Subject: Tender for rail-mounted inspection robots, cable tunnels

We are a municipal electricity utility. Our staff walk the cable tunnels every week to read gauges and look for hot joints. We want a battery-powered inspection robot that hangs from the overhead rail and does these rounds alone. The framework contract covers 100 robots a year.

The rail is already up and cannot change. It is an aluminium I section, 100 mm high and 68 mm wide, with a 5 mm lower flange, a 5 mm web and 67 mm clear between flange and head. Bends go down to 1.5 m radius and gradients to 5%. Each robot comes with a 1,660 mm parking piece with stops, drawn from our existing die.

Nothing may stand above the rail's top, more than 240 mm to either side of its middle, or more than 520 mm below its underside. Two people lift the robot on, so it may weigh 35 kg at most.

It carries one zoom and one thermal camera, which look all round, straight up and straight down. They return to a stored view within 0.2 degrees and stay there without power. Allow 3 kg for further sensors. It travels at 0.8 m/s or more, patrols for 4 hours, stops within 10 mm of stored points and charges itself at a dock, which will be built to suit the robot.

The tunnels are damp, from 0 to 40 °C, and are hosed down: IP65. People work there, so the robot must stop before it touches an obstacle, and must stay on the rail if a wheel or its bearing fails.

Bids are scored on price. We aim at 24,000 euros a robot, with no more than 20,000 euros of tooling over the contract. We expect a bidder with an ordinary machine and sheet-metal shop, welding, printing and electronics assembly, and the usual outside suppliers of castings, forgings, mouldings, extrusions, gears, springs, rubber and surface treatment.

## Design

**What the rail and the tunnel ask for**

I reckon with 35 kg for the robot, plus 3 kg of sensors: 38 x 9.81 = 373 N. The rail settles the wheel. With 67 mm between flange and head, a 64 mm wheel leaves 3 mm. The drive can't sit on top of the rail, so it goes beside it. The worst travel case is a loaded start on a 5% gradient. The worst sideways case is a 1.5 m bend at full speed.

**Getting round a 1.5 m bend**

Two axles fixed to one body, 340 mm apart, would each stand asin(170/1,500) = 6.5 degrees askew in the bend. Guide rollers 60 mm apart along the rail would then be 60 x tan 6.5 = 6.8 mm out of line, against 0.2 mm of total play, and would jam. So each axle gets its own bogie, which swivels 15 degrees each way. Four guide rollers on eccentric posts hold it to the flange's edges.

The body hangs from each bogie on a stainless pivot through two 7006 angular-contact bearings. These sit in a turned aluminium foot on the chassis.

**Grip without a rack**

A rack would have to be fitted to every metre of installed rail, so the robot drives by friction. Weight alone holds it poorly. The wheels run only 21 mm from the rail's middle, and I can balance the robot to about 15 mm. A roll of 373 N x 6 mm = 2.2 N m would then lift the idlers. The bend gives 38 x 1²/1.5 = 25 N, and at about 0.15 m below the wheels that is 3.8 N m.

A sprung arm on each bogie therefore presses two rollers up under the flange with about 135 N. The idlers now lift at 270 N x 49 mm + 2.2 = 15 N m.

The wheels together carry 373 + 270 = 643 N. A start takes about 19 N of rolling drag, 19 N of gradient and 38 N for 1 m/s², 76 N in all. One driven wheel carries about 161 N and grips with 64 N at a friction of 0.4, so it would slip. Two driven wheels grip with 129 N, so each bogie has one driven wheel and one idler. The idler turns freely, so the wheels can run at different speeds in a bend.

**Motors beside the rail**

Each drive is a bought 100 W brushless gearmotor, 10:1, with brake and encoder. It gives 0.318 x 10 x 0.9 = 2.86 N m, or 89 N at the tread, so both together give 2.3 times the need. At 3,000 rpm the robot runs at 1 m/s. The unit is 116 mm long and starts 92 mm from the rail's middle, so it fits within the 240 mm limit. Both motors are on one side, and the battery lies on the other to balance them.

The wheel's axle has two 6002 bearings in its own housing, so the gearbox carries torque only. Tyres are TPU, moulded round the core's rim and through twelve 3 mm holes. At the 5.7 N m peak these see 5,700/(2 x 12 x 7.07 x 24) = 1.4 MPa in shear.

**A flat body with the head behind the box**

Computer under battery and cameras under both, in one column, would reach about 533 mm below the rail, over the limit. Instead, the drives and power board lie in a flat body, battery and computer hang side by side in a box under its front half, and the head hangs under the rear half. The pan axis is 23 mm from the rear swivel, so the head's weight goes almost straight into that bogie. A 76 mm spacer lowers the head until even the cameras' highest corner stays about 7 mm below the box's floor.

The chassis is one 8 mm aluminium plate that takes the main loads. Shell, box and hatch are 2 mm sheet and carry only themselves and small fittings.

**A view that stays put**

A cheap planetary stage has about 0.25 degrees of play and needs a brake. I use a stock single-start worm pair with 50 teeth on both axes, each with a NEMA 17 stepper. The worm's bracket swings about one screw to set 0.02 mm of backlash: 0.02/25 rad = 0.05 degrees. One full step adds 1.8/50 = 0.04. The lead angle of 4.8 degrees should hold without power.

Torque is 0.16 x 50 x 0.42 = 3.36 N m. Tilting 3 kg of cameras whose centre lies 20 mm off the axis takes 0.6 N m. An 18-circuit slip ring in the pan shaft passes supply and data.

**Shapes for 100 a year**

Price and tooling rule out die castings and moulded covers. Most bogie parts, the feet and the shafts are milled or turned from stock. Shell and box are cut and folded. The two noses and the box front are printed in resin, since their tapers and recesses would each need a mould. The centre housing and the camera tubes are sawn from two extrusions, about 11 and 37 m a year. Those dies and the tyre mould are the main tooling.

**Keeping the hose out**

Thin sheet can't squeeze solid rubber evenly between screws. Hatch, junction box and contact block therefore lie on 3 mm closed-cell sponge, and spacers stop it at 2 mm. The head's base and side covers meet metal to metal, with O-rings inboard of the screws, and the camera covers have flat rubber gaskets. Pivots and head shafts have lip seals, and the box has a breather in its floor.

**Power, leads and stopping**

The battery holds 25.9 V x 25 Ah = 648 Wh. Its 35 cells, in five staggered rows of seven, take 161 x 96 mm of the pack's 186 x 100, and weigh 2.5 of the 3.4 kg that I count for it. Three brass strips on the body's side meet the dock. Motor and encoder cables loop from the bogies to a junction box on the body and end on terminals, so no plug has to pass a gland. A measuring wheel with 1,000 lines on 201 mm gives 0.2 mm a line, and a tag reader corrects the count.

Obstacle sensors at both ends see 0.5 m. From 1 m/s the robot covers 0.1 m in 0.1 s of delay. Braking at 129/38 = 3.4 m/s² takes another 0.15 m. On a wet rail with half the grip it takes 0.3 m, which leaves 0.1 m. Down a 5% gradient, with no help from drag, only (64.5 - 18.6)/38 = 1.2 m/s² is left: 0.41 m, or 0.51 with the delay, which is too long. The controller must therefore hold the robot to 0.8 m/s downhill, where it needs 0.35 m in all.

**Assembly and service**

Bogies, feet, shell and head are built aside. Feet, drives and power board go on the chassis, the shell comes down over them, and the pivots are locked from below. The head is plugged in while it stands 200 mm below its seat, and its lead coils into the spacer as it rises. Box, junction lid and hatch close last, after all leads are tried. The robot then runs onto the open end of the rail and the stops are fitted.

**Check against the brief**

- Rail and 1.5 m bends: met; 6.5 degrees needed, 15 available.
- 5% gradient: met by calculation; grip on wet rail to be tested.
- Above the rail: met; the motors end 21 mm below its top.
- To the side: met, 210 mm, and about 213 in the tightest bend.
- Below the rail: met, 468 mm with a camera tilted to its lowest corner.
- Mass: missed. I first planned on 30 kg, without the parking piece's 7, but a rough sum of the drawn parts comes to 34 or 35, close to the limit, and the further obstacle sensors would take it over. The feet are turned down from 82 to 68 mm between their screws, which saves 0.36 kg and pays for the catches' 0.34. The chassis weighs only about 3 kg, so the bogie frames must be lightened with it; how much they can spare has to be worked out.
- Speed: met, 1 m/s, and 0.8 downhill.
- Patrol: to be tested. 648 Wh at about 100 W is 6.5 hours, but the robot turns itself off at 22.4 V, before the pack is empty, and a cold or aged pack gives less. At 80%, a pack of 17.5 Ah would last only 3.6 hours; this one lasts 4 hours down to 62%. A patrol at 0 °C must show it.
- 3 kg of sensors: met as a load on travel. Four blind M4 holes under the chassis, 80 x 120 mm apart between head and box, hold them; up to 95 mm high, they stay clear of the cameras.
- All-round view and straight down: met; 360 degrees of pan, 90 of tilt each way.
- Straight up: missed. The tilt axis gets there, but the robot's own body hangs over the cameras. To the side they see past it up to about 50 degrees above level. To cure it, the head would have to hang beyond the body's end, on a longer robot that would weigh over 35 kg: does the utility want that?
- Return to a view within 0.2 degrees: to be tested; play and one step add up to 0.09.
- Holding without power: to be tested under vibration.
- Stopping within 10 mm: to be tested.
- Self-charging: contacts provided; to be tested with the dock.
- IP65: to be tested.
- 0 to 40 °C: to be tested. I estimate 120 °C in a stepper driver chip while an axis sweeps at 40 °C.
- Stopping before an obstacle: missed at the motors and the head, which the sensors don't cover; the rest is to be tested, above all on a wet rail and at camera height. Turned aside and tilted, the head stands up to 64 mm beyond the rear safety edge. The thin edges help only at creeping speed, so the sensors do the work. Each end must get further sensors that cover the motors, the whole sweep of the head and the strip beside the body named below; their kind, number and places have to be worked out. On the nose, the climate probe would stand 27 mm beyond the front edge, so it sits on the body's side. There it stands 33 mm out, next to the stop button and the antennas, which reach 36 mm.
- Staying on the rail: to be tested. With a tyre lost or a bearing failed, core or axle still lies over the flange, but a broken axle would leave nothing there. Each bogie therefore has two catches of 5 mm stainless plate, one round each edge of the flange, 3 mm above it and reaching 13 mm over it. At five times a wheel's 161 N on its tip, a hook sees 805 x 15.5/(5 x 12²/6) = 104 MPa. A load test must prove them.
- Parking piece: met, 1,660 mm with two buffered stops; the one toward the tunnel has to come off to let the robot out.
- Price and tooling: not costed; parts, labour and tools must be priced against the 24,000 and 20,000 euros before we bid. Folded sheet, printed covers, stock worm pairs and few tools serve them.

Two more faults stay open. The brakes have no hand release, so a dead robot can't simply be pushed home; the gearmotors need one. The head has no slip clutch, so a knock on a camera goes into the worm teeth; their load has to be worked out, and a clutch added if they can't bear it.

**Open points**

None of these changes is in the model that follows.

- Holding up release: further obstacle sensors, weight, the downhill speed limit, the brake release, the worm teeth under a knock, the costing, and the answer on looking up.

design.py (build123d, millimetres) builds the pieces and their assembly, and ends with product, the parts list, where each made piece names the folder of its shop programs. Part 1 of 4:

FILE: design.py
"""Rail-hung inspection robot: two swivelling bogies, a flat body, an equipment box and a pan-tilt camera head."""

import math

from build123d import *


# Metric screws: pitch and clearance hole
PITCH = {3: 0.5, 4: 0.7, 5: 0.8, 6: 1.0, 8: 1.25}
CLEAR = {3: 3.4, 4: 4.5, 5: 5.5, 6: 6.6}
SUNK_HEAD = 2.24  # ISO 10642 head, in diameters
LEAD_IN = 0.5
GASKET_T, GASKET_GAP = 1, 0.8
SPONGE_T, SPONGE_GAP, LIMITER_D = 3, 2, 6  # soft closed-cell EPDM sponge, free and squeezed (by 0.06 MPa), and the sleeves on which its screws seat
BONDED_SEALS = {3: (3.2, 7.5, 1), 4: (4.3, 10, 1)}  # under screws that pass a sealed wall, by thread: bore, outside, thickness
CORD, CORD_GROOVE = 1.5, (2, 1.2)  # O-rings between faces that meet metal to metal: width and depth of the groove
KEYS = {5: (5, 3), 6: (6, 3.5), 8: (7, 4)}  # DIN 6885 by width: height, and depth of the seat in the shaft
GLANDS = {8: (11, 16, 4.1), 12: (15, 22, 5.1), 16: (19, 25, 7.6)}  # by thread: across flats, height, and bore as closed on its cable
LOCKNUTS = {20: (1, 32, 9.6), 25: (1.5, 38, 10.5), 30: (1.5, 44, 10.7)}  # GUK, with a nylon insert, by thread: pitch, outside, height

# Bearings: bore, outside, width
WHEEL_BEARING = (15, 32, 9)  # 6002
PIVOT_BEARING = (30, 55, 13)  # 7006
PAN_BEARING = (25, 47, 12)  # 6005
TILT_BEARING = (25, 37, 7)  # 6805
WORM_BEARING, WORM_FLANGE = (6, 19, 6), (22, 1.5)  # F626 and its flange
SEAT_PRESS, JOURNAL_PRESS = 0.02, 0.01  # interference of the bearing rings that turn
PIN_PRESS, PIN_PLAY = 0.02, 0.02  # holes for m6 pins are reamed this much under size to grip, or over size to slide

# Rail
RAIL_H, RAIL_W = 100, 68
RAIL_L, TRAVEL = 1660, 520  # one short length of a rail that runs on
RAIL_FLANGE, RAIL_WEB, RAIL_HEAD, RAIL_WALL = 5, 5, 28, 3
RAIL_SLOT = (11, 17, 14)  # mouth, width and depth of the slot, which holds the heads of ISO 4017 M10 hanger bolts from turning
STOP_L, STOP_W, STOP_H = 60, 36, 41
BUFFER_D, BUFFER_L, BUFFER_STUD = 30, 30, 20

# Bogies. Stations along an axle count from the rail's middle plane.
BOGIE_X, SWIVEL = 170, 15
WHEEL_D, CORE_D, WHEEL_W, WHEEL_IN = 64, 54, 24, 9
TYRE_WRAP, CORE_SHOULDER = 3, 44  # the tyre reaches round both faces of the core's rim
RIVETS, RIVET_D, RIVET_PCD = 12, 3, 48  # and runs through holes in it
AXLE_Z, TYRE_SET = 446, 0.2  # the tyres flatten a little under the robot's weight
AXLE_H = RAIL_FLANGE + WHEEL_D / 2
RAIL_Z = AXLE_Z - AXLE_H + TYRE_SET
WHEEL_MID = WHEEL_IN + WHEEL_W / 2
FRAME_Z, FRAME_T = 366, 22
FRAME_X, FRAME_NEAR = 45, 80
FRAME_FAR = 54
PLATE_T, PLATE_W, PLATE_NECK, PLATE_FOOT = 12, 64, 36, 28
PLATE_SCREWS, PLATE_DOWELS, PLATE_DOWEL_HOLE = (-24, 0, 24), (-12, 12), 4 + PIN_PLAY
CHEEK_W, CHEEK_SCREWS = 36, (-10, 10)
PLATE_DROP = AXLE_Z - FRAME_Z - FRAME_T / 2
GEAR_PILOT, GEAR_PCD, GEAR_SHAFT, GEAR_SHAFT_L, GEAR_CARRIER = 40, 52, 14, 24, 36  # 60 mm planetary gearbox face
MOTOR_D, MOTOR_L, MOTOR_FINNED, MOTOR_FINS = 84, 116, 72, 36
MOTOR_GLAND, MOTOR_PCD, MOTOR_SEAM = 101, 74, 74
MOTOR_AT = FRAME_NEAR + PLATE_T
HOUSING_IN, HOUSING_STEP, HOUSING_NOSE, HOUSING_D = 35, 52, 42, 64
BEARING_AT, BEARING_LIP = 38, 27
AXLE_TIP, AXLE_END, AXLE_COLLAR = 15.5, 87, 22
WHEEL_KEY, WHEEL_KEY_AT = (5, 16), 26  # DIN 6885
WASHER_RECESS = (BEARING_LIP, 6)  # one pin of the tyre's mould centres both kinds of core
CLIP_32, CLIP_55 = (33.7, 1.3), (58, 2.15)  # DIN 472 grooves: diameter, width
CLIP_15, CLIP_42 = (14.3, 1.1), (39.5, 1.85)  # DIN 471 grooves
IDLER_LIP, STUB_SPIGOT, STUB_THREAD, STUB_END = 3, 12, 10, 82
STUB_COLLAR, STUB_FLATS, STUB_FLATS_AT = 20, 17, (31, 41)
ROLLER_D, ROLLER_W, ROLLER_X, ROLLER_Z, POST_D = 24, 9, 30, AXLE_Z - 39, 14
ROLLER_BORE, ROLLER_PLAY, POST_FLATS, POST_FLATS_Z = 10, 0.1, 12, 10
ECCENTRIC = 0.75  # each post turns about its screw to set its roller to the rail's width
ROLLER_Y = (RAIL_W + ROLLER_D) / 2 + ROLLER_PLAY
ROLLER_AT = [(sx * ROLLER_X, sy * ROLLER_Y) for sy in (-1, 1) for sx in (-1, 1)]
POST_SCREWS = [(x + ECCENTRIC, y) for x, y in ROLLER_AT]
POST_H = ROLLER_Z - FRAME_Z - FRAME_T
SKID_T, SKID_L, SKID_H, SKID_Y = 5, 54, 40, -49
SKID_SCREWS, SKID_SCREW_Z, SKID_ANCHOR = (-18, 18), 9, (-19, 34)
CATCH_SPAN, CATCH_MOUTH, CATCH_SCREWS = (21, 54), 36.5, (29, 43)  # from the rail's middle
CATCH_GAP, CATCH_H = 3, 12  # over the flange, and height of the hook

# A sprung arm on each bogie presses two rollers under the flange with 135 N. They give 1.3 before the arm meets the frame
PINCH_ROLLER, PINCH_TRACK = (6, 19, 8), 48  # bore, outside and width; room between the two
PINCH_Z = RAIL_Z - PINCH_ROLLER[1] / 2 + TYRE_SET / 2
PINCH_AXIS = PINCH_Z - FRAME_Z - FRAME_T  # over the frame
PINCH_HINGE_X, PINCH_SPRING_X, PINCH_TAIL, PINCH_PIN = 36, -36.5, -44.5, (5, 35)
PINCH_W, PINCH_CROSS, PINCH_GAP, PINCH_H = 20, 16, 3, 18
PINCH_BLOCK, PINCH_FOOT_T, PINCH_SCREWS = (12, 58), 6, [(PINCH_HINGE_X, s * 23) for s in (-1, 1)]
PINCH_SPRING_D, PINCH_WIRE, PINCH_COILS, PINCH_FREE = 12, 1.6, 6, 27
PINCH_POCKET, PINCH_FLOOR, PINCH_SEAT = 12.5, -12, 7  # the spring's pockets: diameter, and heights of its two ends over the frame
PINCH_BOLT, PINCH_LIFT = (6, 25), 2  # an ISO 7379 shoulder screw keeps the arm down off the rail; the tail's way up to its head
PINCH_SPRING_L = PINCH_SEAT - PINCH_FLOOR

# Odometer on the rear bogie
ODOMETER_X, ODOMETER_ARM_T, ODOMETER_EYE, ODOMETER_W = 68, 8, 52, 25
ODOMETER_AT = HOUSING_STEP - ODOMETER_ARM_T
ENCODER_D, ENCODER_L, ENCODER_PILOT, ENCODER_PCD, ENCODER_SHAFT = 40, 36, 20, 30, 8
ODOMETER_ANCHOR, ANCHOR_EYE = (93, -18), 8
SPRING_D, SPRING_WIRE, SPRING_FREE = 7, 0.9, 32

# Body
BODY_Z, BODY_H, BODY_W, SEAM_X = 270, 89, 300, 233
BODY_TOP = BODY_Z + BODY_H
SHEET, BEND_R = 2, 2
CHASSIS_Z, CHASSIS_T, CHASSIS_X = BODY_Z + 3, 8, 265
DECK = CHASSIS_Z + CHASSIS_T
CHASSIS_WINDOW, HEAD_WINDOW = (48, 5, 64, 46), (-228, 0, 16.5)  # cable way and hole for the head's connector
HEAD_PLUG_L, HEAD_SOCKET_STEM = 30, 18
NOSE_WALL, NOSE_LIP = 3, 10
# x from the seam, half width, bottom, top, width and height of the shoulder facet
NOSE_ROWS = [(0, 150, 0, 89, 2, 2), (36, 150, 0, 87, 7, 12), (76, 134, 7, 79, 9, 17), (100, 124, 19, 74, 10, 20)]
NOSE_L = NOSE_ROWS[-1][0]
NOSE_SCREWS = [(22, y) for y in (-128, -72, 72, 128)]
NOSE_NOTCH, SWITCH_AT = (37, 74, -116, 32), (59, -127)  # x from, x to, y of its back, z of its roof
SENSOR_Z, SENSOR_PLATE, SENSOR_PLATE_T = 55, (92, 36), 3
SENSOR_EYES = [(-23, 12), (0, 18), (23, 12)]
SENSOR_SCREWS = [(sx * 39, sy * 11) for sx in (-1, 1) for sy in (-1, 1)]
EDGE_Z, EDGE_SIZE, EDGE_LEAD_Y = 27, (200, 10, 6), 70
EARTH_AT, EARTH_SEAT = (20, 86), 87
INSERT_D, INSERT_L = 6, 8

# Swivel
FOOT_D, FOOT_PCD, FOOT_SPIGOT, FOOT_NECK, FOOT_BORE = 82, 73, 60, 58, 56
FOOT_WAIST = (68, 20, 60)  # turned down between the screws: diameter, and heights of its two ends
FOOT_H = BODY_TOP - SHEET - DECK
CAP_D, CAP_T, CAP_PIN_R, STOP_PIN = 116, 6, 50, 6
PIVOT_D, PIVOT_FLANGE, PIVOT_FLANGE_T, PIVOT_PCD, PIVOT_BORE = 35, 58, 6, 46, 16
PIVOT_SHOULDER_Z, PIVOT_SEAL, PIVOT_THREAD = BODY_TOP - 3, (35, 47, 7), 15
PIVOT_NUT_Z = PIVOT_SHOULDER_Z - 2 * PIVOT_BEARING[2]

# On the shell
CONTACT_X, CONTACT_Z, CONTACT_SIZE, CONTACT_GROOVE = 70, BODY_Z + 52, (132, 68, 12), 5
STRIP_SIZE, STRIP_PITCH, STRIP_RAMP = (124, 12, 11), 24, 18
STRIP_ROWS = (-STRIP_PITCH, 0, STRIP_PITCH)
STRIP_SCREWS, STRIP_SEAL, STRIP_SEAL_SEAT = (-30, 30), (6, 1.5), (10, 1.2)
LUG_WINDOW, LUG_WINDOWS = (24, 60), [(s * 28, 0) for s in (-1, 1)]
STRIP_SLEEVE, LUG_T, LIMITER_SEAT, LIMITER_HEAD = 6, 0.8, 4, (8, 1)
CONTACT_SCREWS = [(x, s * STRIP_PITCH / 2) for x in (-56, 0, 56) for s in (-1, 1)]
JUNCTION_Y, JUNCTION_SIZE, JUNCTION_ROOM = -90, (116, 56, 22), (104, 36)
JUNCTION_GLANDS, JUNCTION_GLAND_Z = [(-1, -12, 12), (-1, 10, 16), (1, -10, 16)], 12  # end, y, thread
JUNCTION_SCREWS = [(sx * 35, sy * 23) for sx in (-1, 1) for sy in (-1, 1)]
JUNCTION_FLOOR, JUNCTION_WINDOW = 3, (48, 22)
TERMINALS_SIZE, TERMINALS_EARS = (54, 32, 15), [(-31, 0), (31, 0)]
READER_AT, DOCK_SENSOR_AT, LEAD_GLAND_AT = (-20, 0), (56, -132), (-12, -132)
STOP_BUTTON_AT, PROBE_AT, ANTENNAS_AT = (170, BODY_Z + 62), (-66, BODY_Z + 62), [(x, BODY_Z + 63) for x in (-145, -205)]  # x, z on the far side
LEAD_GLAND_HOLE = 8.5

# Service hatch behind the rail, over the power board and the drives
HATCH, HATCH_LAND = [(110, 24), (140, 60), (224, 60), (224, 145)], 12
HATCH_SCREWS = [(0, 30), *[(s * x, y) for s in (-1, 1) for x, y in ((54, 30), (107, 30), (137, 66), (218, 66), (218, 102.5))], *[(54.5 * k, 139) for k in range(-4, 5)]]
CLINCH_HOLE, CLINCH_SHANK, CLINCH_THREAD = 4.2, 1.4, 6

# Inside the body and the box
BOARD_T = 1.6
POWER_BOARD, POWER_BOARD_Y, POWER_SPACER, SPACER_STUD = (200, 100), 84, 8, 4
POWER_BOARD_HOLES = [(x, y) for x in (-95, 0, 95) for y in (-45, 45)]
POWER_SOCKETS = {"battery": (74, 36), "rear drive": (16, 38), "chopper": (25, 38), "front drive": (34, 38), "dock": (76, -38),
                 "computer": (-16, 38), "router": (-36, 38), "head": (-56, 38), "reader": (-76, 38),
                 "stop": (-14, 24), "switch": (-30, 24), "front sensor": (-48, 24), "probe": (-66, 24), "bus": (-84, 24),
                 "encoder": (-33, -24), "dock sensor": (-14, -38), "rear sensor": (-84, -24)}
DRIVES_AT, DRIVE_SIZE, DRIVE_EARS = [(-158, 104), (158, 104)], (90, 70, 30), [(-50, 0), (50, 0)]
ROUTER_AT, ROUTER_SIZE, ROUTER_EARS = (51, -88), (80, 70, 26), [(-45, 0), (45, 0)]
CHOPPER_AT, CHOPPER_SIZE, CHOPPER_EARS = (160, -117), (80, 40, 22), [(-45, 0), (45, 0)]
COMPUTER_AT, COMPUTER_SIZE = (162, -35), (140, 100, 44)
COMPUTER_EARS = [(sx * 56, sy * 55) for sx in (-1, 1) for sy in (-1, 1)]
EAR_T, UNIT_THREAD = 2, 5
BATTERY_AT, BATTERY_SIZE, BATTERY_PAD, FOAM_T = (127, 84), (186, 100, 80), 2, 3
TRAY_FLANGE, TRAY_LIP, LINER_SIZE, LINER_Z = 19, 16, (80, 11), 9
TRAY_SCREWS = [(sx * 108, sy * 34) for sx in (-1, 1) for sy in (-1, 1)]
TRAY_DEPTH = BATTERY_SIZE[2] + BATTERY_PAD + SHEET

# Equipment box
BOX_X0, BOX_X1, BOX_Z, BOX_BEVEL = -1, 253, 176, 20
BOX_PLAY, BREATHER_AT = 0.5, (200, -100)  # a side, for both coats and for fitting, after which the screws spring the laps in; in the floor
BOX_W = BODY_W + 2 * (SHEET + BOX_PLAY)
BOX_LAP_Z, BOX_LAP_X, BOX_RIM_Z = BODY_Z + 14, 224, BODY_Z - 0.5
BOX_SCREWS, BOX_SCREW_Z = (10, 109, 208), CHASSIS_Z + CHASSIS_T / 2
BOX_FRONT_LIP, BOX_FRONT_SCREWS, SPEAKER_Z = 12, (-112, 112), 28
BOX_MOUTH, BOX_MOUTH_AT, BOX_SEAL = (229, 279), (127.5, 0), (7, 5)

# Head. Heights count from the tilt axis.
PAN_X, TILT_Z, TILT, TILT_STOP = -193, 55, 90, 95
HEAD_FLANGE, HEAD_FLANGE_T = (140, 114), 8
HEAD_SCREWS = [(sx * 63, sy * 50) for sx in (-1, 1) for sy in (-1, 1)]
SPACER_SIZE, SPACER_WALL = (122, 94), 5
SPACER_SCREWS = [(sx * 52, sy * 38) for sx in (-1, 1) for sy in (-1, 1)]
BASE_Z, BASE_H, BASE_SIZE, BASE_SCALLOP = 97, 45, (118, 100), 13
BASE_SEAL, BASE_DOWELS = (118, 100, 20), [(s * 65, s * 30) for s in (-1, 1)]
SPACER_Z = BASE_Z + BASE_H
SPACER_H = CHASSIS_Z - TILT_Z - SPACER_Z
CENTRE_W, CENTRE_TOP, CENTRE_BOTTOM, CENTRE_R, CENTRE_BEVEL = 132, 89, -53, 30, 8
CENTRE_WALL, CENTRE_ROOF, CENTRE_SIDE = 4, 6, 53
CENTRE_L = 2 * CENTRE_SIDE
CENTRE_BOSS_X, CENTRE_BOSS_R, CENTRE_BOSS_BLEND = 60, 6.5, 5
CENTRE_DOWELS = [(sx * CENTRE_BOSS_X, -8) for sx in (-1, 1)]
CENTRE_SCREWS = [(sx * x, z) for x, z in ((CENTRE_BOSS_X, 72), (53, -40)) for sx in (-1, 1)]
COVER_T, COVER_BEVEL, COVER_BOSS, COVER_BOSS_H = 5, 1, 56, 16
ARM_AT, ARM_T, ARM_L, ARM_LOW, ARM_HIGH = 70, 6, 168, -33, 44
ARM_SCREWS = [(sx * 76, z) for sx in (-1, 1) for z in (34, -20)]
ARM_SPIGOT, ARM_SPIGOT_H, ARM_BORE, ARM_PIN_R, ARM_KEY, ARM_SEAL = 40, 12, 22, 22.5, (6, 14), (52, 2)
ARM_WASHER = (ARM_BORE, 32, 2)  # DIN 988, spreads the shoulder's load on the arm
CAMERA_L, CAMERA_W, CAMERA_H, CAMERA_R, LID_T = 184, 102, 110, 6, 8
CAMERA_WALL, CAMERA_BACK = 3, 6
CAMERA_Y = ARM_AT + ARM_T + CAMERA_W / 2
LID_SCREWS = [(sx * 44, sy * 48) for sx in (-1, 1) for sy in (-1, 1)]
VENT_Z = -18
LENS_Z, WINDOW, APERTURE, WINDOW_SEAT, LAMP_Z = 12, (50, 3), 42, 5.4, -35
SLED_W, SLED_L, SLED_DROP = 68, 76, 30
SLED_SCREWS = [(sx * 27, LENS_Z + sy * 20) for sx in (-1, 1) for sy in (-1, 1)]
CAMERA_SCREWS = [(sx * 16, z) for sx in (-1, 1) for z in (-36, -66)]
HEAD_BOARD, HEAD_SPACER, FLOOR_SCREW_SEAT = (84, 98), 10, (8, 1.5)
HEAD_BOARD_HOLES = [(sx * 31, sy * 44) for sx in (-1, 1) for sy in (-1, 1)]
HEAD_SOCKETS = {"supply": (-35, 0), "pan home": (-35, 24), "tilt home": (-35, -24), "pan motor": (35, 26), "tilt motor": (35, 6),
                "near camera": (13, 42), "far camera": (-13, 42)}
HEAD_BOARD_Z = CENTRE_BOTTOM + CENTRE_WALL + HEAD_SPACER

# Worm drive of both head axes. X along the worm, Y from wheel to worm, Z along the wheel's axis.
MODULE, TEETH, WORM_D, WORM_WHEEL_W = 1, 50, 12, 10
BACKLASH = 0.02  # of the mesh, as set by swinging the bracket: 0.05 degrees at the cameras
WORM_LEAD = math.pi * MODULE
LEAD_ANGLE = math.degrees(math.atan(MODULE / WORM_D))
CENTRES = (MODULE * TEETH + WORM_D) / 2
WORM_THREAD, WORM_SHOULDER, WORM_NECK, WORM_PIN, WORM_PIN_AT = (-9, 8), -20, 9, (2, 8), -14.5
WORM_HUB, WORM_SET_SCREW, WORM_NUT_AT = (13, 22), 17, -34
WORM_SPACER = WORM_SHOULDER - WORM_NUT_AT - 2 * WORM_BEARING[2]
WHEEL_HUB, WHEEL_HUB_H, WHEEL_SET_SCREW, WORM_KEY, INDEX_R = 38, 20, 12.5, (8, 18), 21.5
WHEEL_SPACER, WHEEL_SPACER_END = 28.5, 26.5
BRACKET_WALL, BRACKET_FOOT_T, BRACKET_FOOT_Y, BRACKET_LEG_W = 21.5, 6, 21, 24
BRACKET_LEGS = ((WORM_NUT_AT + WORM_FLANGE[1], WORM_SHOULDER - WORM_FLANGE[1]), (20, 25))
BRACKET_PIVOT, BRACKET_CLAMPS, PIVOT_HOLE, CLAMP_HOLE = (-28, 46), [(-7, 46), (13, 46)], 4.1, 5.5  # it swings about one screw, and two in wide holes lock it
STEPPER, STEPPER_L, STEPPER_PILOT = 42, 28, 22  # NEMA 17
STEPPER_SCREWS = [(CENTRES + sy * 15.5, sz * 15.5) for sy, sz in ((-1, -1), (-1, 1), (1, -1))]
HOME_SCREW, FORK_SCREWS = (6, 26), [(-27, 25), (-27, 37)]
PAN_PLANE = CENTRE_TOP - CENTRE_ROOF - BRACKET_WALL
TILT_PLANE = CENTRE_SIDE - BRACKET_WALL
HUB_Z, HUB_FLANGE, HUB_FLANGE_T, HUB_D, HUB_H, HUB_PCD, HUB_SEAL = PAN_PLANE + WHEEL_SPACER_END, 76, 6, 54, 29, 65, (30, 40, 4)
PAN_FLANGE_Z, PAN_FLANGE, PAN_FLANGE_T, PAN_PCD, PAN_SPIGOT, PAN_END = 119, 50, 6, 38, 24, 44
BASE_RECESS, BASE_FLOOR = 59, 6
SLIP_RING, SLIP_RING_SCREW_Z, HEAD_GLAND = (12.5, 28), 64, (16, 1.5, 10)  # the gland's thread in the pan shaft: diameter, pitch, depth
TILT_SEAL, TILT_BORE, TILT_END, TILT_WINDOW = (25, 32, 4), 12, 100, (-14, 26, 10)
TILT_BEARING_AT = TILT_PLANE + WHEEL_SPACER_END
TILT_FLOAT, WAVE_WASHER = 2, (33, 37.04, 2.3)  # the far bearing floats on a wave spring: bore, outside, height
FLOAT_SEAT = TILT_BEARING[1] + 0.02

ADD, CUT = Mode.ADD, Mode.SUBTRACT
UPRIGHT = (Align.CENTER, Align.CENTER, Align.MIN)
PX, NX, PY, NY, PZ, NZ = (1, 0, 0), (-1, 0, 0), (0, 1, 0), (0, -1, 0), (0, 0, 1), (0, 0, -1)


# ---------------------------------------------------------------- features

def facing(normal, points):
    """Places at the points, with their z along the normal."""
    return [Plane(p, x_dir=PY if normal[0] else PX, z_dir=normal).location for p in points]


def level(points, z, normal=PZ):
    return facing(normal, [(x, y, z) for x, y in points])


def bolt_circle(pcd, count, start=45):
    angles = [math.radians(start + 360 * k / count) for k in range(count)]
    return [(pcd / 2 * math.cos(a), pcd / 2 * math.sin(a)) for a in angles]


def shifted(points, by):
    return [(x + by[0], y + by[1]) for x, y in points]


def disc(d, z0, z1, mode=ADD):
    with Locations((0, 0, z0)):
        Cylinder(d / 2, z1 - z0, align=UPRIGHT, mode=mode)


def bore(d, z0, z1):
    disc(d, z0, z1, CUT)


def cone(d0, z0, d1, z1, mode=ADD):
    with Locations((0, 0, z0)):
        Cone(d0 / 2, d1 / 2, z1 - z0, align=UPRIGHT, mode=mode)


def block(x0, x1, y0, y1, z0, z1, mode=ADD):
    with Locations((x0, y0, z0)):
        Box(x1 - x0, y1 - y0, z1 - z0, align=Align.MIN, mode=mode)


def slab(length, width, radius, z0, z1, at=(0, 0), mode=ADD):
    """A rounded rectangle, extruded along z."""
    with BuildSketch(Plane.XY.offset(z0)) as outline:
        with Locations(at):
            RectangleRounded(length, width, radius)
    extrude(outline.sketch, z1 - z0, mode=mode)


def hexagon(across, z0, z1, mode=ADD):
    with BuildSketch(Plane.XY.offset(z0)) as outline:
        RegularPolygon(across / 2, 6, major_radius=False)
    extrude(outline.sketch, z1 - z0, mode=mode)


def holes(places, d, depth):
    with Locations(*places):
        bore(d, -depth, 0)


def tapped(places, size, depth):
    """Blind threads, drilled three pitches deeper."""
    holes(places, size, depth)
    holes(places, size - PITCH[size], depth + 3 * PITCH[size])


def countersunk(places, size, depth):
    holes(places, CLEAR[size], depth)
    with Locations(*places):
        cone(size, size * (1 - SUNK_HEAD) / 2, size * SUNK_HEAD, 0, CUT)


def lead_in(piece, *rims, size=LEAD_IN):
    """Chamfers the round edges about z that are given as (diameter, z)."""
    def wanted(edge):
        centre = edge.arc_center
        return math.hypot(centre.X, centre.Y) < 0.01 and any(abs(2 * edge.radius - d) + abs(centre.Z - z) < 0.01 for d, z in rims)
    chamfer([edge for edge in piece.edges().filter_by(GeomType.CIRCLE) if wanted(edge)], size)


def key_depth(width):
    return KEYS[width][1]


def keyseat(shaft, key, z):
    """A round-ended seat in the +x side of a shaft."""
    width, length = key
    with BuildSketch(Plane.YZ.offset(shaft / 2 - key_depth(width))) as seat:
        with Locations((0, z)):
            SlotOverall(length, width, rotation=90)
    extrude(seat.sketch, width, mode=CUT)


def keyway_reach(shaft, width):
    return shaft / 2 + KEYS[width][0] - key_depth(width) + 0.3


def keyway(shaft, width, z0, z1):
    block(0, keyway_reach(shaft, width), -width / 2, width / 2, z0, z1, CUT)


def key_place(shaft, key, z):
    return Plane((shaft / 2 - key_depth(key[0]), 0, z), x_dir=PZ, z_dir=PX).location


def folded(points):
    """The section of a folded sheet, from the corners of its middle line."""
    with BuildSketch() as section:
        with BuildLine():
            FilletPolyline(*points, radius=BEND_R + SHEET / 2)
        trace(line_width=SHEET)
    return section.sketch


def arc_slot(radius, middle, half_angle, width):
    with BuildSketch() as slot:
        SlotArc(Edge.make_circle(radius, start_angle=middle - half_angle, end_angle=middle + half_angle), width)
    return slot.sketch


def cord_groove(line, z, way):
    """The groove for an O-ring along the edge of a sketch, from the face at z up (1) or down (-1)."""
    width, depth = CORD_GROOVE
    with BuildSketch(Plane.XY.offset(z)) as band:
        add(line)
        offset(amount=width / 2)
        add(offset(line, -width / 2, mode=Mode.PRIVATE), mode=CUT)
    extrude(band.sketch, way * depth, mode=CUT)


def mirrored(points):
    """A closed outline from its +x half."""
    return [*points, *[(-x, y) for x, y in reversed(points)]]


def corners_at(sketch, *points):
    return [v for v in sketch.vertices() if any(math.hypot(abs(v.X) - x, v.Y - y) < 0.01 for x, y in points)]


# ---------------------------------------------------------------- rail

STOP_X = BOGIE_X + TRAVEL + FRAME_X + BUFFER_L + STOP_L / 2
STOP_SCREWS = [(sx * 22, sy * 12) for sx in (-1, 1) for sy in (-1, 1)]
BUFFER_AT = facing(NX, [(-STOP_L / 2, 0, BUFFER_D / 2)])


def rail_section():
    neck, (mouth, slot, depth) = RAIL_H - RAIL_HEAD, RAIL_SLOT
    half, web, mark = RAIL_W / 2, RAIL_WEB / 2, (RAIL_FLANGE + RAIL_H - RAIL_HEAD) / 2
    with BuildSketch() as section:
        Polygon(*mirrored([(half, 0), (half, RAIL_FLANGE), (web, RAIL_FLANGE), (web, mark - 1), (web - 0.7, mark), (web, mark + 1),
                           (web, neck), (half, neck), (half, RAIL_H)]), align=None)
        with Locations((0, RAIL_H)):
            Rectangle(mouth, 2 * depth, mode=CUT)
        with Locations((0, RAIL_H - depth)):
            Rectangle(slot, depth - 4, align=(Align.CENTER, Align.MIN), mode=CUT)
        fillet(corners_at(section, (web, RAIL_FLANGE), (web, neck)), 3)
        fillet(corners_at(section, (half, 0), (half, RAIL_FLANGE), (half, neck), (half, RAIL_H)), 0.5)
        with Locations(*[(s * (half + slot / 2) / 2, neck + RAIL_HEAD / 2) for s in (-1, 1)]):
            RectangleRounded(half - slot / 2 - 2 * RAIL_WALL, RAIL_HEAD - 2 * RAIL_WALL, 1.5, mode=CUT)
        with Locations((0, neck + (RAIL_HEAD - depth + 1) / 2)):
            RectangleRounded(slot, RAIL_HEAD - depth - 7, 1.5, mode=CUT)
    return section.sketch


def rail_holes():
    return level([p for s in (-1, 1) for p in shifted(STOP_SCREWS, (s * STOP_X, 0))], RAIL_FLANGE)


def make_rail():
    with BuildPart() as rail:
        extrude(Plane.YZ * rail_section(), RAIL_L / 2, both=True)
        holes(rail_holes(), CLEAR[6], RAIL_FLANGE)
    return rail.part


def make_end_stop():
    """Hangs under the flange; its buffer meets the bogie's frame."""
    with BuildPart() as stop:
        slab(STOP_L, STOP_W, 3, 0, STOP_H)
        holes(level(STOP_SCREWS, STOP_H), CLEAR[6], STOP_H)
        tapped(BUFFER_AT, 8, BUFFER_STUD + 2)
    return stop.part


# ---------------------------------------------------------------- bogie

def skid_places(side, x):
    return facing((side, 0, 0), [(side * x, SKID_Y + y, SKID_SCREW_Z) for y in SKID_SCREWS])


def catch_places(x):
    return facing(NX, [(-x, y, SKID_SCREW_Z) for y in CATCH_SCREWS])


def make_bogie_frame():
    with BuildPart() as frame:
        with BuildSketch() as outline:
            Polygon(*mirrored([(FRAME_X, -FRAME_NEAR), (FRAME_X, FRAME_FAR)]), align=None)
            fillet(outline.vertices(), 4)
        extrude(amount=FRAME_T)
        bore(PIVOT_D, 0, FRAME_T)
        bore(PIVOT_FLANGE + 0.4, FRAME_T - PIVOT_FLANGE_T, FRAME_T)
        lead_in(frame, (PIVOT_D, FRAME_T - PIVOT_FLANGE_T))
        holes(level(bolt_circle(PIVOT_PCD, 4), FRAME_T), 4, FRAME_T)
        tapped(level(POST_SCREWS, FRAME_T), 6, 14)
        tapped(level(PINCH_SCREWS, FRAME_T), 4, 12)
        holes(level([(PINCH_SPRING_X, 0)], FRAME_T), PINCH_POCKET, -PINCH_FLOOR)
        holes(level([(PINCH_SPRING_X, 0)], FRAME_T), 5, FRAME_T)
        holes(level([(0, -CAP_PIN_R)], 0, NZ), STOP_PIN - PIN_PRESS, 10)
        tapped(facing(NY, [(x, -FRAME_NEAR, FRAME_T / 2) for x in PLATE_SCREWS]), 5, 15)
        holes(facing(NY, [(x, -FRAME_NEAR, FRAME_T / 2) for x in PLATE_DOWELS]), 4 - PIN_PRESS, 9)
        tapped(facing(PY, [(x, FRAME_FAR, FRAME_T / 2) for x in CHEEK_SCREWS]), 5, 15)
        tapped(skid_places(1, FRAME_X) + skid_places(-1, FRAME_X) + catch_places(FRAME_X), 4, 9)
    return frame.part


def make_side_plate():
    bottom = FRAME_Z + 1 - AXLE_Z
    with BuildPart() as plate:
        with BuildSketch() as outline:
            Circle(MOTOR_D / 2)
            Rectangle(PLATE_NECK, -bottom, align=(Align.CENTER, Align.MAX))
            with Locations((0, bottom + PLATE_FOOT / 2)):
                RectangleRounded(PLATE_W, PLATE_FOOT, 5)
            fillet([v for v in outline.vertices() if abs(abs(v.X) - PLATE_NECK / 2) < 0.01 and v.Y > bottom + 1], 5.5)
        extrude(amount=PLATE_T)
        bore(GEAR_PILOT, 0, PLATE_T)
        lead_in(plate, (GEAR_PILOT, 0), (GEAR_PILOT, PLATE_T))
        holes(level(bolt_circle(GEAR_PCD, 4) + [(x, -PLATE_DROP) for x in PLATE_SCREWS], PLATE_T), CLEAR[5], PLATE_T)
        holes(level([(x, -PLATE_DROP) for x in PLATE_DOWELS], PLATE_T), PLATE_DOWEL_HOLE, PLATE_T)
    return plate.part


def make_idler_cheek():
    with BuildPart() as cheek:
        with BuildSketch():
            Circle(CHEEK_W / 2)
            Rectangle(CHEEK_W, AXLE_Z - FRAME_Z - 1, align=(Align.CENTER, Align.MAX))
        extrude(amount=PLATE_T)
        bore(STUB_SPIGOT, 0, PLATE_T)
        lead_in(cheek, (STUB_SPIGOT, 0))
        holes(level([(x, -PLATE_DROP) for x in CHEEK_SCREWS], PLATE_T), CLEAR[5], PLATE_T)
    return cheek.part


def make_skid_plate():
    """Guards the frame's end. It stays 3 under the flange, and touches only if a pinch roller has failed."""
    with BuildPart() as skid:
        with BuildSketch():
            with Locations((0, SKID_H / 2)):
                RectangleRounded(SKID_L, SKID_H, 3)
            with Locations((6, 25)):
                SlotOverall(28, 9, mode=CUT)
        extrude(amount=SKID_T)
        holes(level([(x, SKID_SCREW_Z) for x in SKID_SCREWS], SKID_T), CLEAR[4], SKID_T)
        holes(level([SKID_ANCHOR], SKID_T), 4, SKID_T)
    return skid.part


def catch(side, screws):
    """Reaches round one edge of the flange, and holds the bogie if an axle breaks. x runs across the rail, y up from the frame's underside."""
    (tip, back), mouth = CATCH_SPAN, RAIL_Z + RAIL_FLANGE + CATCH_GAP - FRAME_Z
    top = mouth + CATCH_H
    with BuildPart() as hook:
        slab(back - tip, top, 3, 0, SKID_T, (side * (tip + back) / 2, top / 2))
        if side < 0:  # also guards the frame's end, and takes the earth lug
            slab(SKID_L, SKID_H, 3, 0, SKID_T, (SKID_Y, SKID_H / 2))
            holes(level([(SKID_Y + SKID_ANCHOR[0], SKID_ANCHOR[1])], SKID_T), 4, SKID_T)
        slab(2 * CATCH_MOUTH, mouth - SKID_H, 2, 0, SKID_T, (0, (mouth + SKID_H) / 2), CUT)
        holes(level([(y, SKID_SCREW_Z) for y in screws], SKID_T), CLEAR[4], SKID_T)
    return hook.part


def make_near_catch():
    return catch(-1, [SKID_Y + y for y in SKID_SCREWS])


def make_far_catch():
    return catch(1, CATCH_SCREWS)


def make_axle_housing():
    _, seat, width = WHEEL_BEARING
    step, face, lip = HOUSING_STEP - HOUSING_IN, FRAME_NEAR - HOUSING_IN, BEARING_AT - HOUSING_IN
    clip, arm = lip + 2 * width, ODOMETER_AT - HOUSING_IN - 0.1
    with BuildPart() as housing:
        disc(HOUSING_NOSE, 0, step)
        disc(HOUSING_D, step, face)
        disc(GEAR_PILOT - 0.03, face, face + 5)
        bore(HOUSING_NOSE, arm - CLIP_42[1], arm)
        disc(CLIP_42[0], arm - CLIP_42[1], arm)
        bore(BEARING_LIP, 0, lip)
        bore(seat, lip, face + 5)
        bore(CLIP_32[0], clip, clip + CLIP_32[1])
        lead_in(housing, (HOUSING_NOSE, 0), (HOUSING_D, step), (GEAR_PILOT - 0.03, face + 5), (seat, face + 5))
        holes(level(bolt_circle(GEAR_PCD, 4), step, NZ), CLEAR[5], face - step)
        holes(level(bolt_circle(GEAR_PCD, 4), step, NZ), 9, 5.5)
    return housing.part


def make_drive_axle():
    """The socket takes the gearbox shaft, and its slot the key."""
    d, _, width = WHEEL_BEARING
    journal, end = BEARING_AT - AXLE_TIP, AXLE_END - AXLE_TIP
    shoulder = journal + 2 * width
    with BuildPart() as axle:
        disc(d - 0.02, 0, journal)
        cone(d - 0.02, journal, d + JOURNAL_PRESS, journal + 1)
        disc(d + JOURNAL_PRESS, journal + 1, shoulder)
        disc(AXLE_COLLAR, shoulder, end)
        bore(GEAR_SHAFT, end - 21, end)
        lead_in(axle, (d - 0.02, 0), (AXLE_COLLAR, end), (GEAR_SHAFT, end))
        tapped(level([(0, 0)], 0, NZ), 6, 16)
        keyseat(d, WHEEL_KEY, WHEEL_KEY_AT - AXLE_TIP)
        with BuildSketch(Plane.YZ):
            with Locations((0, end)):
                SlotOverall(38, WHEEL_KEY[0], rotation=90)
        extrude(amount=AXLE_COLLAR, mode=CUT)
    return axle.part


def make_stub_axle():
    d, _, width = WHEEL_BEARING
    shoulder, cheek, end = IDLER_LIP + 2 * width, FRAME_FAR - WHEEL_IN, STUB_END - WHEEL_IN
    spigot_end = cheek + PLATE_T - 2
    with BuildPart() as axle:
        disc(d, 0, IDLER_LIP - CLIP_15[1])
        disc(CLIP_15[0], 0, IDLER_LIP)
        disc(d, IDLER_LIP, shoulder)
        disc(STUB_COLLAR, shoulder, cheek)
        disc(STUB_SPIGOT - 0.02, cheek, spigot_end)
        disc(7.7, spigot_end, spigot_end + 3)
        disc(STUB_THREAD, spigot_end + 3, end)
        lead_in(axle, (d, 0), (STUB_SPIGOT - 0.02, spigot_end))
        lead_in(axle, (STUB_THREAD, end), size=1)
        with PolarLocations(STUB_FLATS / 2, 2):
            block(0, 2, -STUB_COLLAR / 2, STUB_COLLAR / 2, *STUB_FLATS_AT, CUT)
    return axle.part


RIVET_PLACES, RIM_W = level(bolt_circle(RIVET_PCD, RIVETS, 15), WHEEL_W - TYRE_WRAP), WHEEL_W - 2 * TYRE_WRAP


def core_rim():
    """What the tyre is moulded round and through."""
    with BuildPart() as rim:
        disc(CORE_SHOULDER, 0, WHEEL_W)
        disc(CORE_D, TYRE_WRAP, WHEEL_W - TYRE_WRAP)
        holes(RIVET_PLACES, RIVET_D, RIM_W)
    return rim.part


def make_drive_core():
    d, nose = WHEEL_BEARING[0], BEARING_AT - WHEEL_IN
    with BuildPart() as core:
        add(core_rim())
        disc(AXLE_COLLAR, WHEEL_W, nose)
        bore(d, 0, nose)
        bore(WASHER_RECESS[0], 0, WASHER_RECESS[1])
        lead_in(core, (d, nose), (WASHER_RECESS[0], 0))
        keyway(d, WHEEL_KEY[0], 0, nose)
    return core.part


def make_idler_core():
    seat, clip = WHEEL_BEARING[1] - SEAT_PRESS, IDLER_LIP + 2 * WHEEL_BEARING[2]
    with BuildPart() as core:
        add(core_rim())
        bore(BEARING_LIP, 0, IDLER_LIP)
        bore(seat, IDLER_LIP, WHEEL_W)
        bore(CLIP_32[0], clip, clip + CLIP_32[1])
        lead_in(core, (seat, WHEEL_W))
    return core.part


def make_tyre():
    with BuildPart() as tyre:
        disc(WHEEL_D, 0, WHEEL_W)
        add(core_rim(), mode=CUT)
        lead_in(tyre, (WHEEL_D, 0), (WHEEL_D, WHEEL_W), size=1)
    return tyre.part


def make_roller_post():
    """An eccentric: a spanner turns it, and its screw locks it. The washer nips the roller's core, then seats on the post."""
    top = POST_H + ROLLER_W - 0.05
    with BuildPart() as post:
        disc(POST_D, 0, POST_H - 1)
        disc(POST_FLATS, POST_H - 1, POST_H)
        disc(ROLLER_BORE - 0.02, POST_H, top)
        lead_in(post, (ROLLER_BORE - 0.02, top), size=0.3)
        with PolarLocations(POST_FLATS / 2, 2, 90):
            block(0, 2, -POST_D / 2, POST_D / 2, POST_FLATS_Z, POST_H, CUT)
        holes(level([(ECCENTRIC, 0)], top), 6.1, top)
    return post.part


def make_pinch_block():
    """The fork in which the pinch arm swings; z = 0 lies on the frame."""
    (length, width), (pin, across) = PINCH_BLOCK, PINCH_PIN
    x0, x1, slot = PINCH_HINGE_X - length / 2, PINCH_HINGE_X + length / 2, PINCH_W / 2 + 0.1
    with BuildPart() as fork:
        slab(length, width, 2, 0, PINCH_FOOT_T, (PINCH_HINGE_X, 0))
        block(x0, x1, -across / 2, across / 2, PINCH_FOOT_T, PINCH_H)
        block(x0, x1, -slot, slot, PINCH_GAP - 0.5, PINCH_H, CUT)
        holes(facing(PY, [(PINCH_HINGE_X, across / 2, PINCH_AXIS)]), pin - PIN_PRESS, across)
        holes(level(PINCH_SCREWS, PINCH_FOOT_T), CLEAR[4], PINCH_FOOT_T)
    return fork.part


PINCH_AXLES = [facing((0, s, 0), [(0, s * PINCH_TRACK / 2, PINCH_AXIS)])[0] for s in (-1, 1)]


def make_pinch_arm():
    """A cross: the hinge at one end, the spring at the other, and a roller on each side. z = 0 lies on the frame."""
    nose, bolt = PINCH_HINGE_X + PINCH_BLOCK[0] / 2, level([(PINCH_SPRING_X, 0)], PINCH_H)
    with BuildPart() as arm:
        with BuildSketch(Plane.XY.offset(PINCH_GAP)) as outline:
            with Locations(((nose + PINCH_TAIL) / 2, 0)):
                RectangleRounded(nose - PINCH_TAIL, PINCH_W, 2)
            Rectangle(PINCH_CROSS, PINCH_TRACK)
            fillet(corners_at(outline, (PINCH_CROSS / 2, PINCH_W / 2), (PINCH_CROSS / 2, -PINCH_W / 2)), 6)
        extrude(amount=PINCH_H - PINCH_GAP)
        holes(facing(PY, [(PINCH_HINGE_X, PINCH_W / 2, PINCH_AXIS)]), PINCH_PIN[0] + 0.03, PINCH_W)
        tapped(PINCH_AXLES, PINCH_ROLLER[0], 14)
        holes(bolt, PINCH_BOLT[0] + 1, PINCH_H)
        holes(bolt, 11, PINCH_H - PINCH_FLOOR - PINCH_BOLT[1] + PINCH_LIFT)
        holes(level([(PINCH_SPRING_X, 0)], 0, NZ), PINCH_POCKET, PINCH_SEAT)
    return arm.part


def make_pinch_spring():
    return make_ring(PINCH_SPRING_D - 2 * PINCH_WIRE, PINCH_SPRING_D, PINCH_SPRING_L)


def make_odometer_arm():
    """Swings on the nose of the rear axle housing."""
    with BuildPart() as arm:
        with BuildSketch() as outline:
            with Locations((0, 0), (ODOMETER_X, 0)):
                Circle(ODOMETER_EYE / 2)
            Rectangle(ODOMETER_X, 36, align=(Align.MIN, Align.CENTER))
            SlotCenterPoint((ODOMETER_X + 12, ODOMETER_ANCHOR[1] * 12 / (ODOMETER_ANCHOR[0] - ODOMETER_X)), ODOMETER_ANCHOR, 12)
            fillet([v for v in outline.vertices() if min(abs(math.hypot(v.X - x, v.Y) - ODOMETER_EYE / 2) for x in (0, ODOMETER_X)) < 0.01 and v.Y < -1 or abs(v.Y - 18) < 0.01], 5.5)
        extrude(amount=ODOMETER_ARM_T)
        bore(HOUSING_NOSE + 0.1, 0, ODOMETER_ARM_T)
        lead_in(arm, (HOUSING_NOSE + 0.1, ODOMETER_ARM_T))
        holes(level([(ODOMETER_X, 0)], ODOMETER_ARM_T), ENCODER_PILOT + 0.1, ODOMETER_ARM_T)
        countersunk(level(shifted(bolt_circle(ENCODER_PCD, 3, 90), (ODOMETER_X, 0)), 0, NZ), 3, ODOMETER_ARM_T)
        holes(level([ODOMETER_ANCHOR], ODOMETER_ARM_T), 4, ODOMETER_ARM_T)
    return arm.part


SPRING_LOW = Vector(FRAME_X + SKID_T + ANCHOR_EYE, SKID_Y + SKID_ANCHOR[0], FRAME_Z + SKID_ANCHOR[1])
SPRING_HIGH = Vector(ODOMETER_ANCHOR[0], -HOUSING_STEP - ANCHOR_EYE, AXLE_Z + ODOMETER_ANCHOR[1])
SPRING_L = round((SPRING_HIGH - SPRING_LOW).length - 4, 1)


def make_odometer_spring():
    with BuildPart() as spring:
        disc(SPRING_D, 0, SPRING_L)
        bore(SPRING_D - 2 * SPRING_WIRE, 0, SPRING_L)
    return spring.part


def make_pivot():
    """z = 0 is the underside of the bogie frame."""
    d = PIVOT_BEARING[0]
    shoulder, nut, flange = PIVOT_SHOULDER_Z - FRAME_Z, PIVOT_NUT_Z - FRAME_Z, FRAME_T - PIVOT_FLANGE_T
    with BuildPart() as pivot:
        disc(PIVOT_FLANGE, flange, FRAME_T)
        disc(PIVOT_D - 0.02, shoulder, flange)
        disc(d, nut + 2, shoulder)
        disc(d - 2.3, nut - 1, nut + 2)
        disc(d, nut - PIVOT_THREAD, nut - 1)  # M30 x 1.5
        bore(PIVOT_BORE, nut - PIVOT_THREAD, 6)
        lead_in(pivot, (PIVOT_FLANGE, FRAME_T), (PIVOT_D - 0.02, shoulder))
        lead_in(pivot, (d, nut - PIVOT_THREAD), size=1)
        countersunk(level(bolt_circle(PIVOT_PCD, 4), FRAME_T), 4, PIVOT_FLANGE_T)
    return pivot.part

def make_foot():
    seat, shoulder, clip = PIVOT_BEARING[1], PIVOT_SHOULDER_Z - DECK, PIVOT_NUT_Z - DECK
    top = FOOT_H + SHEET + CAP_T
    with BuildPart() as foot:
        disc(FOOT_SPIGOT - 0.04, -4, 0)
        disc(FOOT_D, 0, FOOT_WAIST[1])
        disc(*FOOT_WAIST)
        disc(FOOT_D, FOOT_WAIST[2], FOOT_H)
        disc(FOOT_NECK, FOOT_H, top)
        bore(FOOT_BORE, -4, clip - 7)
        cone(FOOT_BORE, clip - 7, seat, clip - 5, CUT)
        bore(seat, clip - 5, shoulder)
        bore(CLIP_55[0], clip - CLIP_55[1], clip)
        bore(PIVOT_SEAL[1], shoulder, top)
        lead_in(foot, (FOOT_SPIGOT - 0.04, -4), (FOOT_NECK, top), (PIVOT_SEAL[1], top))
        tapped(level(bolt_circle(FOOT_PCD, 6, 30), 0, NZ), 5, 14)
        tapped(level(bolt_circle(FOOT_PCD, 4), FOOT_H), 4, 10)
    return foot.part


def make_foot_cap():
    """Clamps the shell; the bogie's stop pin runs in its slot."""
    with BuildPart() as cap:
        disc(CAP_D, 0, CAP_T)
        bore(FOOT_NECK + 0.4, 0, CAP_T)
        extrude(arc_slot(CAP_PIN_R, 270, SWIVEL, STOP_PIN + 0.4), CAP_T, mode=CUT)
        countersunk(level(bolt_circle(FOOT_PCD, 4), CAP_T), 4, CAP_T)
    return cap.part


# ---------------------------------------------------------------- body

FEET = [(s * BOGIE_X, 0) for s in (-1, 1)]
FOOT_SCREWS = [p for foot in FEET for p in shifted(bolt_circle(FOOT_PCD, 6, 30), foot)]
CAP_SCREWS = [p for foot in FEET for p in shifted(bolt_circle(FOOT_PCD, 4), foot)]
NOSE_HOLES = [(s * (SEAM_X + x), y) for s in (-1, 1) for x, y in NOSE_SCREWS]
DRIVE_HOLES = [p for at in DRIVES_AT for p in shifted(DRIVE_EARS, at)]
ROUTER_HOLES = shifted([(y, x) for x, y in ROUTER_EARS], ROUTER_AT)
CHOPPER_HOLES = shifted(CHOPPER_EARS, CHOPPER_AT)
DECK_THREADS = shifted(COMPUTER_EARS, COMPUTER_AT) + shifted(TRAY_SCREWS, BATTERY_AT)
UNIT_PLACES = level(DRIVE_HOLES + shifted(POWER_BOARD_HOLES, (0, POWER_BOARD_Y)), CHASSIS_T) + level(ROUTER_HOLES + CHOPPER_HOLES, 0, NZ)
CHASSIS_W = BODY_W - 2 * SHEET - 0.4
PAYLOAD_AT = (-65, 0)  # further sensors hang here, between head and box
PAYLOAD_HOLES = shifted([(sx * 40, sy * 60) for sx in (-1, 1) for sy in (-1, 1)], PAYLOAD_AT)


def make_chassis():
    with BuildPart() as chassis:
        slab(2 * CHASSIS_X, BODY_W - 2 * NOSE_WALL - 1, 4, 0, CHASSIS_T)
        slab(2 * SEAM_X - 2, CHASSIS_W, 1, 0, CHASSIS_T)
        slab(*CHASSIS_WINDOW[2:], 10, 0, CHASSIS_T, CHASSIS_WINDOW[:2], CUT)
        holes(level([HEAD_WINDOW[:2]], CHASSIS_T), HEAD_WINDOW[2], CHASSIS_T)
        holes(level(FEET, CHASSIS_T), FOOT_BORE, CHASSIS_T)
        holes(level(FEET, CHASSIS_T), FOOT_SPIGOT, 4.2)
        holes(level(DECK_THREADS, CHASSIS_T), 4, CHASSIS_T)
        tapped(UNIT_PLACES, 3, UNIT_THREAD)
        tapped(level(PAYLOAD_HOLES, 0, NZ), 4, 4)
        holes(level(shifted(SPACER_SCREWS, (PAN_X, 0)), CHASSIS_T), CLEAR[6], CHASSIS_T)
        countersunk(level(FOOT_SCREWS, 0, NZ), 5, CHASSIS_T)
        countersunk(level(NOSE_HOLES, 0, NZ), 4, CHASSIS_T)
        for side in (-1, 1):
            tapped(facing((0, side, 0), [(x, side * CHASSIS_W / 2, CHASSIS_T / 2) for x in BOX_SCREWS]), 4, 10)
    return chassis.part


def contact_places(points, y):
    return facing(PY, [(CONTACT_X + x, y, CONTACT_Z - BODY_Z + z) for x, z in points])


STRIP_STUDS = [(x, z) for z in STRIP_ROWS for x in STRIP_SCREWS]


def hatch_outline(inset=0):
    with BuildSketch() as outline:
        Polygon(*mirrored(HATCH), align=None)
        if inset:
            offset(amount=-inset, kind=Kind.INTERSECTION)
        fillet(outline.vertices(), 5)
    return outline.sketch


def make_hatch():
    with BuildPart() as hatch:
        extrude(hatch_outline(), SHEET)
        holes(level(HATCH_SCREWS, SHEET), CLEAR[3], SHEET)
    return hatch.part


def make_hatch_gasket():
    """Soft enough to stay squeezed by a quarter or more between the screws; its holes hold the spacers that set its squeeze."""
    with BuildPart() as gasket:
        extrude(hatch_outline(), SPONGE_T)
        extrude(hatch_outline(HATCH_LAND), SPONGE_T, mode=CUT)
        holes(level(HATCH_SCREWS, SPONGE_T), LIMITER_D, SPONGE_T)
    return gasket.part


def make_shell():
    half, top, wall = (BODY_W - SHEET) / 2, BODY_H - SHEET / 2, BODY_W / 2
    with BuildPart() as shell:
        extrude(Plane.YZ * folded([(-half, 0), (-half, top), (half, top), (half, 0)]), SEAM_X, both=True)
        holes(level(FEET, BODY_H), FOOT_NECK + 0.6, SHEET)
        holes(level(CAP_SCREWS, BODY_H), CLEAR[4], SHEET)
        slab(*JUNCTION_WINDOW, 6, top - SHEET, BODY_H, (0, JUNCTION_Y), CUT)
        holes(level(shifted(JUNCTION_SCREWS, (0, JUNCTION_Y)), BODY_H), CLEAR[3], SHEET)
        holes(level([READER_AT], BODY_H), 16.5, SHEET)
        holes(level([DOCK_SENSOR_AT], BODY_H), 12.5, SHEET)
        holes(level([LEAD_GLAND_AT], BODY_H), LEAD_GLAND_HOLE, SHEET)
        extrude(Plane.XY.offset(BODY_H) * hatch_outline(HATCH_LAND), -SHEET, mode=CUT)
        holes(level(HATCH_SCREWS, BODY_H), CLINCH_HOLE, SHEET)
        with BuildSketch(*contact_places([(0, 0)], -wall)):
            with Locations(*LUG_WINDOWS):
                RectangleRounded(*LUG_WINDOW, 8)
        extrude(amount=SHEET, mode=CUT)
        holes(contact_places(CONTACT_SCREWS, SHEET - wall), CLINCH_HOLE, SHEET)
        holes(facing(PY, [(STOP_BUTTON_AT[0], wall, STOP_BUTTON_AT[1] - BODY_Z)]), 22.5, SHEET)
        holes(facing(PY, [(PROBE_AT[0], wall, PROBE_AT[1] - BODY_Z)]), 16.5, SHEET)
        holes(facing(PY, [(x, wall, z - BODY_Z) for x, z in ANTENNAS_AT]), 6.5, SHEET)
        for side in (-1, 1):
            holes(facing((0, side, 0), [(x, side * wall, BOX_SCREW_Z - BODY_Z) for x in BOX_SCREWS]), CLEAR[4], SHEET)
    return shell.part


def nose_section(row, inset=0, x=None):
    station, half, low, high, across, down = row
    half, low, high = half - inset, low + inset, high - inset
    with BuildSketch(Plane.YZ.offset(station if x is None else x)) as section:
        Polygon(*mirrored([(half, low), (half, high - down), (half - across, high)]), align=None)
    return section.sketch


def nose(front):
    deck, floor, tip = DECK - BODY_Z, CHASSIS_X - SEAM_X + 0.5, NOSE_L - NOSE_WALL
    x0, x1, back, roof = NOSE_NOTCH
    with BuildPart() as cover:
        loft([nose_section(row) for row in NOSE_ROWS], ruled=True)
        room = loft([nose_section(row, NOSE_WALL, min(row[0], tip)) for row in NOSE_ROWS], ruled=True, mode=Mode.PRIVATE)
        if front:
            room -= Pos(x0 - NOSE_WALL, -BODY_W, 0) * Box(x1 - x0 + 2 * NOSE_WALL, BODY_W + back + NOSE_WALL, roof + NOSE_WALL, align=Align.MIN, mode=Mode.PRIVATE)
        add(room, mode=CUT)
        inner = BODY_W / 2 - NOSE_WALL
        block(0, floor, -inner, inner, 0, NOSE_WALL, CUT)
        # The sill lies on the chassis and carries the screw bosses.
        block(floor, floor + NOSE_WALL, -inner, inner, NOSE_WALL, deck + NOSE_WALL)
        block(NOSE_SCREWS[0][0] - 3, floor, -inner, inner, deck, deck + NOSE_WALL)
        with Locations(*level(NOSE_SCREWS, deck)):
            disc(13, 0, 12)
        holes(level(NOSE_SCREWS, deck, NZ), INSERT_D + 0.2, INSERT_L + 1.5)
        # The lip enters the shell.
        lip = nose_section(NOSE_ROWS[0], SHEET + 0.3, 4) - nose_section(NOSE_ROWS[0], SHEET + NOSE_WALL + 0.3, 4)
        extrude(lip, -NOSE_LIP - 4)
        block(-NOSE_LIP, 0, -BODY_W, BODY_W, 0, deck + 1, CUT)
        block(0, 4, -inner, inner, 0, deck + 1, CUT)
        for y, d in SENSOR_EYES:
            holes(facing(PX, [(NOSE_L, y, SENSOR_Z)]), d + 0.6, NOSE_WALL)
        holes(facing(PX, [(NOSE_L, y, SENSOR_Z + z) for y, z in SENSOR_SCREWS]), CLEAR[3], NOSE_WALL)
        holes(facing(PX, [(NOSE_L, EDGE_LEAD_Y, EDGE_Z)]), 5, NOSE_WALL)
        if front:
            block(x0, x1, -BODY_W, back, 0, roof, CUT)
            holes(level([SWITCH_AT], roof, NZ), 6.4, NOSE_WALL)
        else:
            with Locations(*level([EARTH_AT], EARTH_SEAT)):
                disc(20, -NOSE_WALL, 0)
                bore(16, 0, NOSE_WALL)
                bore(LEAD_GLAND_HOLE, -NOSE_WALL, 0)
    return cover.part


def make_front_nose():
    return nose(front=True)


def make_rear_nose():
    return nose(front=False)


def make_sensor_plate():
    with BuildPart() as plate:
        slab(*SENSOR_PLATE, 6, 0, SENSOR_PLATE_T)
        for x, d in SENSOR_EYES:
            holes(level([(x, 0)], SENSOR_PLATE_T), d + 0.4, SENSOR_PLATE_T)
        holes(level(SENSOR_SCREWS, SENSOR_PLATE_T), CLEAR[3], SENSOR_PLATE_T)
    return plate.part


def make_contact_block():
    """Comes off from outside with its strips, and their leads follow through the shell's windows."""
    length, width, thick = CONTACT_SIZE
    with BuildPart() as carrier:
        slab(length, width, 3, 0, thick)
        for y in STRIP_ROWS:
            block(-length, length, y - STRIP_SIZE[1] / 2 - 0.1, y + STRIP_SIZE[1] / 2 + 0.1, thick - CONTACT_GROOVE, thick, CUT)
        holes(level(STRIP_STUDS, thick), STRIP_SLEEVE + 0.1, thick)
        holes(level(STRIP_STUDS, thick - CONTACT_GROOVE), *STRIP_SEAL_SEAT)
        holes(level(CONTACT_SCREWS, thick), LIMITER_D + 0.1, thick)
        holes(level(CONTACT_SCREWS, thick), LIMITER_HEAD[0] + 0.5, thick - LIMITER_SEAT)
    return carrier.part


def make_contact_gasket():
    with BuildPart() as gasket:
        slab(*CONTACT_SIZE[:2], 3, 0, SPONGE_T)
        for window in LUG_WINDOWS:
            slab(*LUG_WINDOW, 8, 0, SPONGE_T, window, CUT)
        holes(level(CONTACT_SCREWS, SPONGE_T), LIMITER_D, SPONGE_T)
    return gasket.part


def make_charging_strip():
    length, width, thick = STRIP_SIZE
    with BuildPart() as strip:
        with BuildSketch(Plane.XZ):
            Polygon(*mirrored([(length / 2, 0), (length / 2, CONTACT_GROOVE), (length / 2 - STRIP_RAMP, thick)]), align=None)
        extrude(amount=width / 2, both=True)
        tapped(level([(x, 0) for x in STRIP_SCREWS], 0, NZ), 4, 7)
    return strip.part


def gland_places(thread):
    return [facing((end, 0, 0), [(end * JUNCTION_SIZE[0] / 2, y, JUNCTION_GLAND_Z)])[0] for end, y, size in JUNCTION_GLANDS if size == thread]


def make_junction_box():
    """The bogies' cables end here on terminals, so that no plug has to pass a gland."""
    length, width, height = JUNCTION_SIZE
    with BuildPart() as box:
        slab(length, width, 4, 0, height)
        slab(*JUNCTION_ROOM, 6, JUNCTION_FLOOR, height, mode=CUT)
        slab(*JUNCTION_WINDOW, 6, 0, JUNCTION_FLOOR, mode=CUT)
        for thread in (12, 16):  # pitch 1.5
            holes(gland_places(thread), thread, (length - JUNCTION_ROOM[0]) / 2 + 3)
        tapped(level(JUNCTION_SCREWS, 0, NZ) + level(JUNCTION_SCREWS, height), 3, 7)
        holes(level(TERMINALS_EARS, JUNCTION_FLOOR), 3, JUNCTION_FLOOR)
    return box.part


def make_junction_lid():
    with BuildPart() as cover:
        slab(*JUNCTION_SIZE[:2], 4, 0, SHEET)
        holes(level(JUNCTION_SCREWS, SHEET), CLEAR[3], SHEET)
    return cover.part
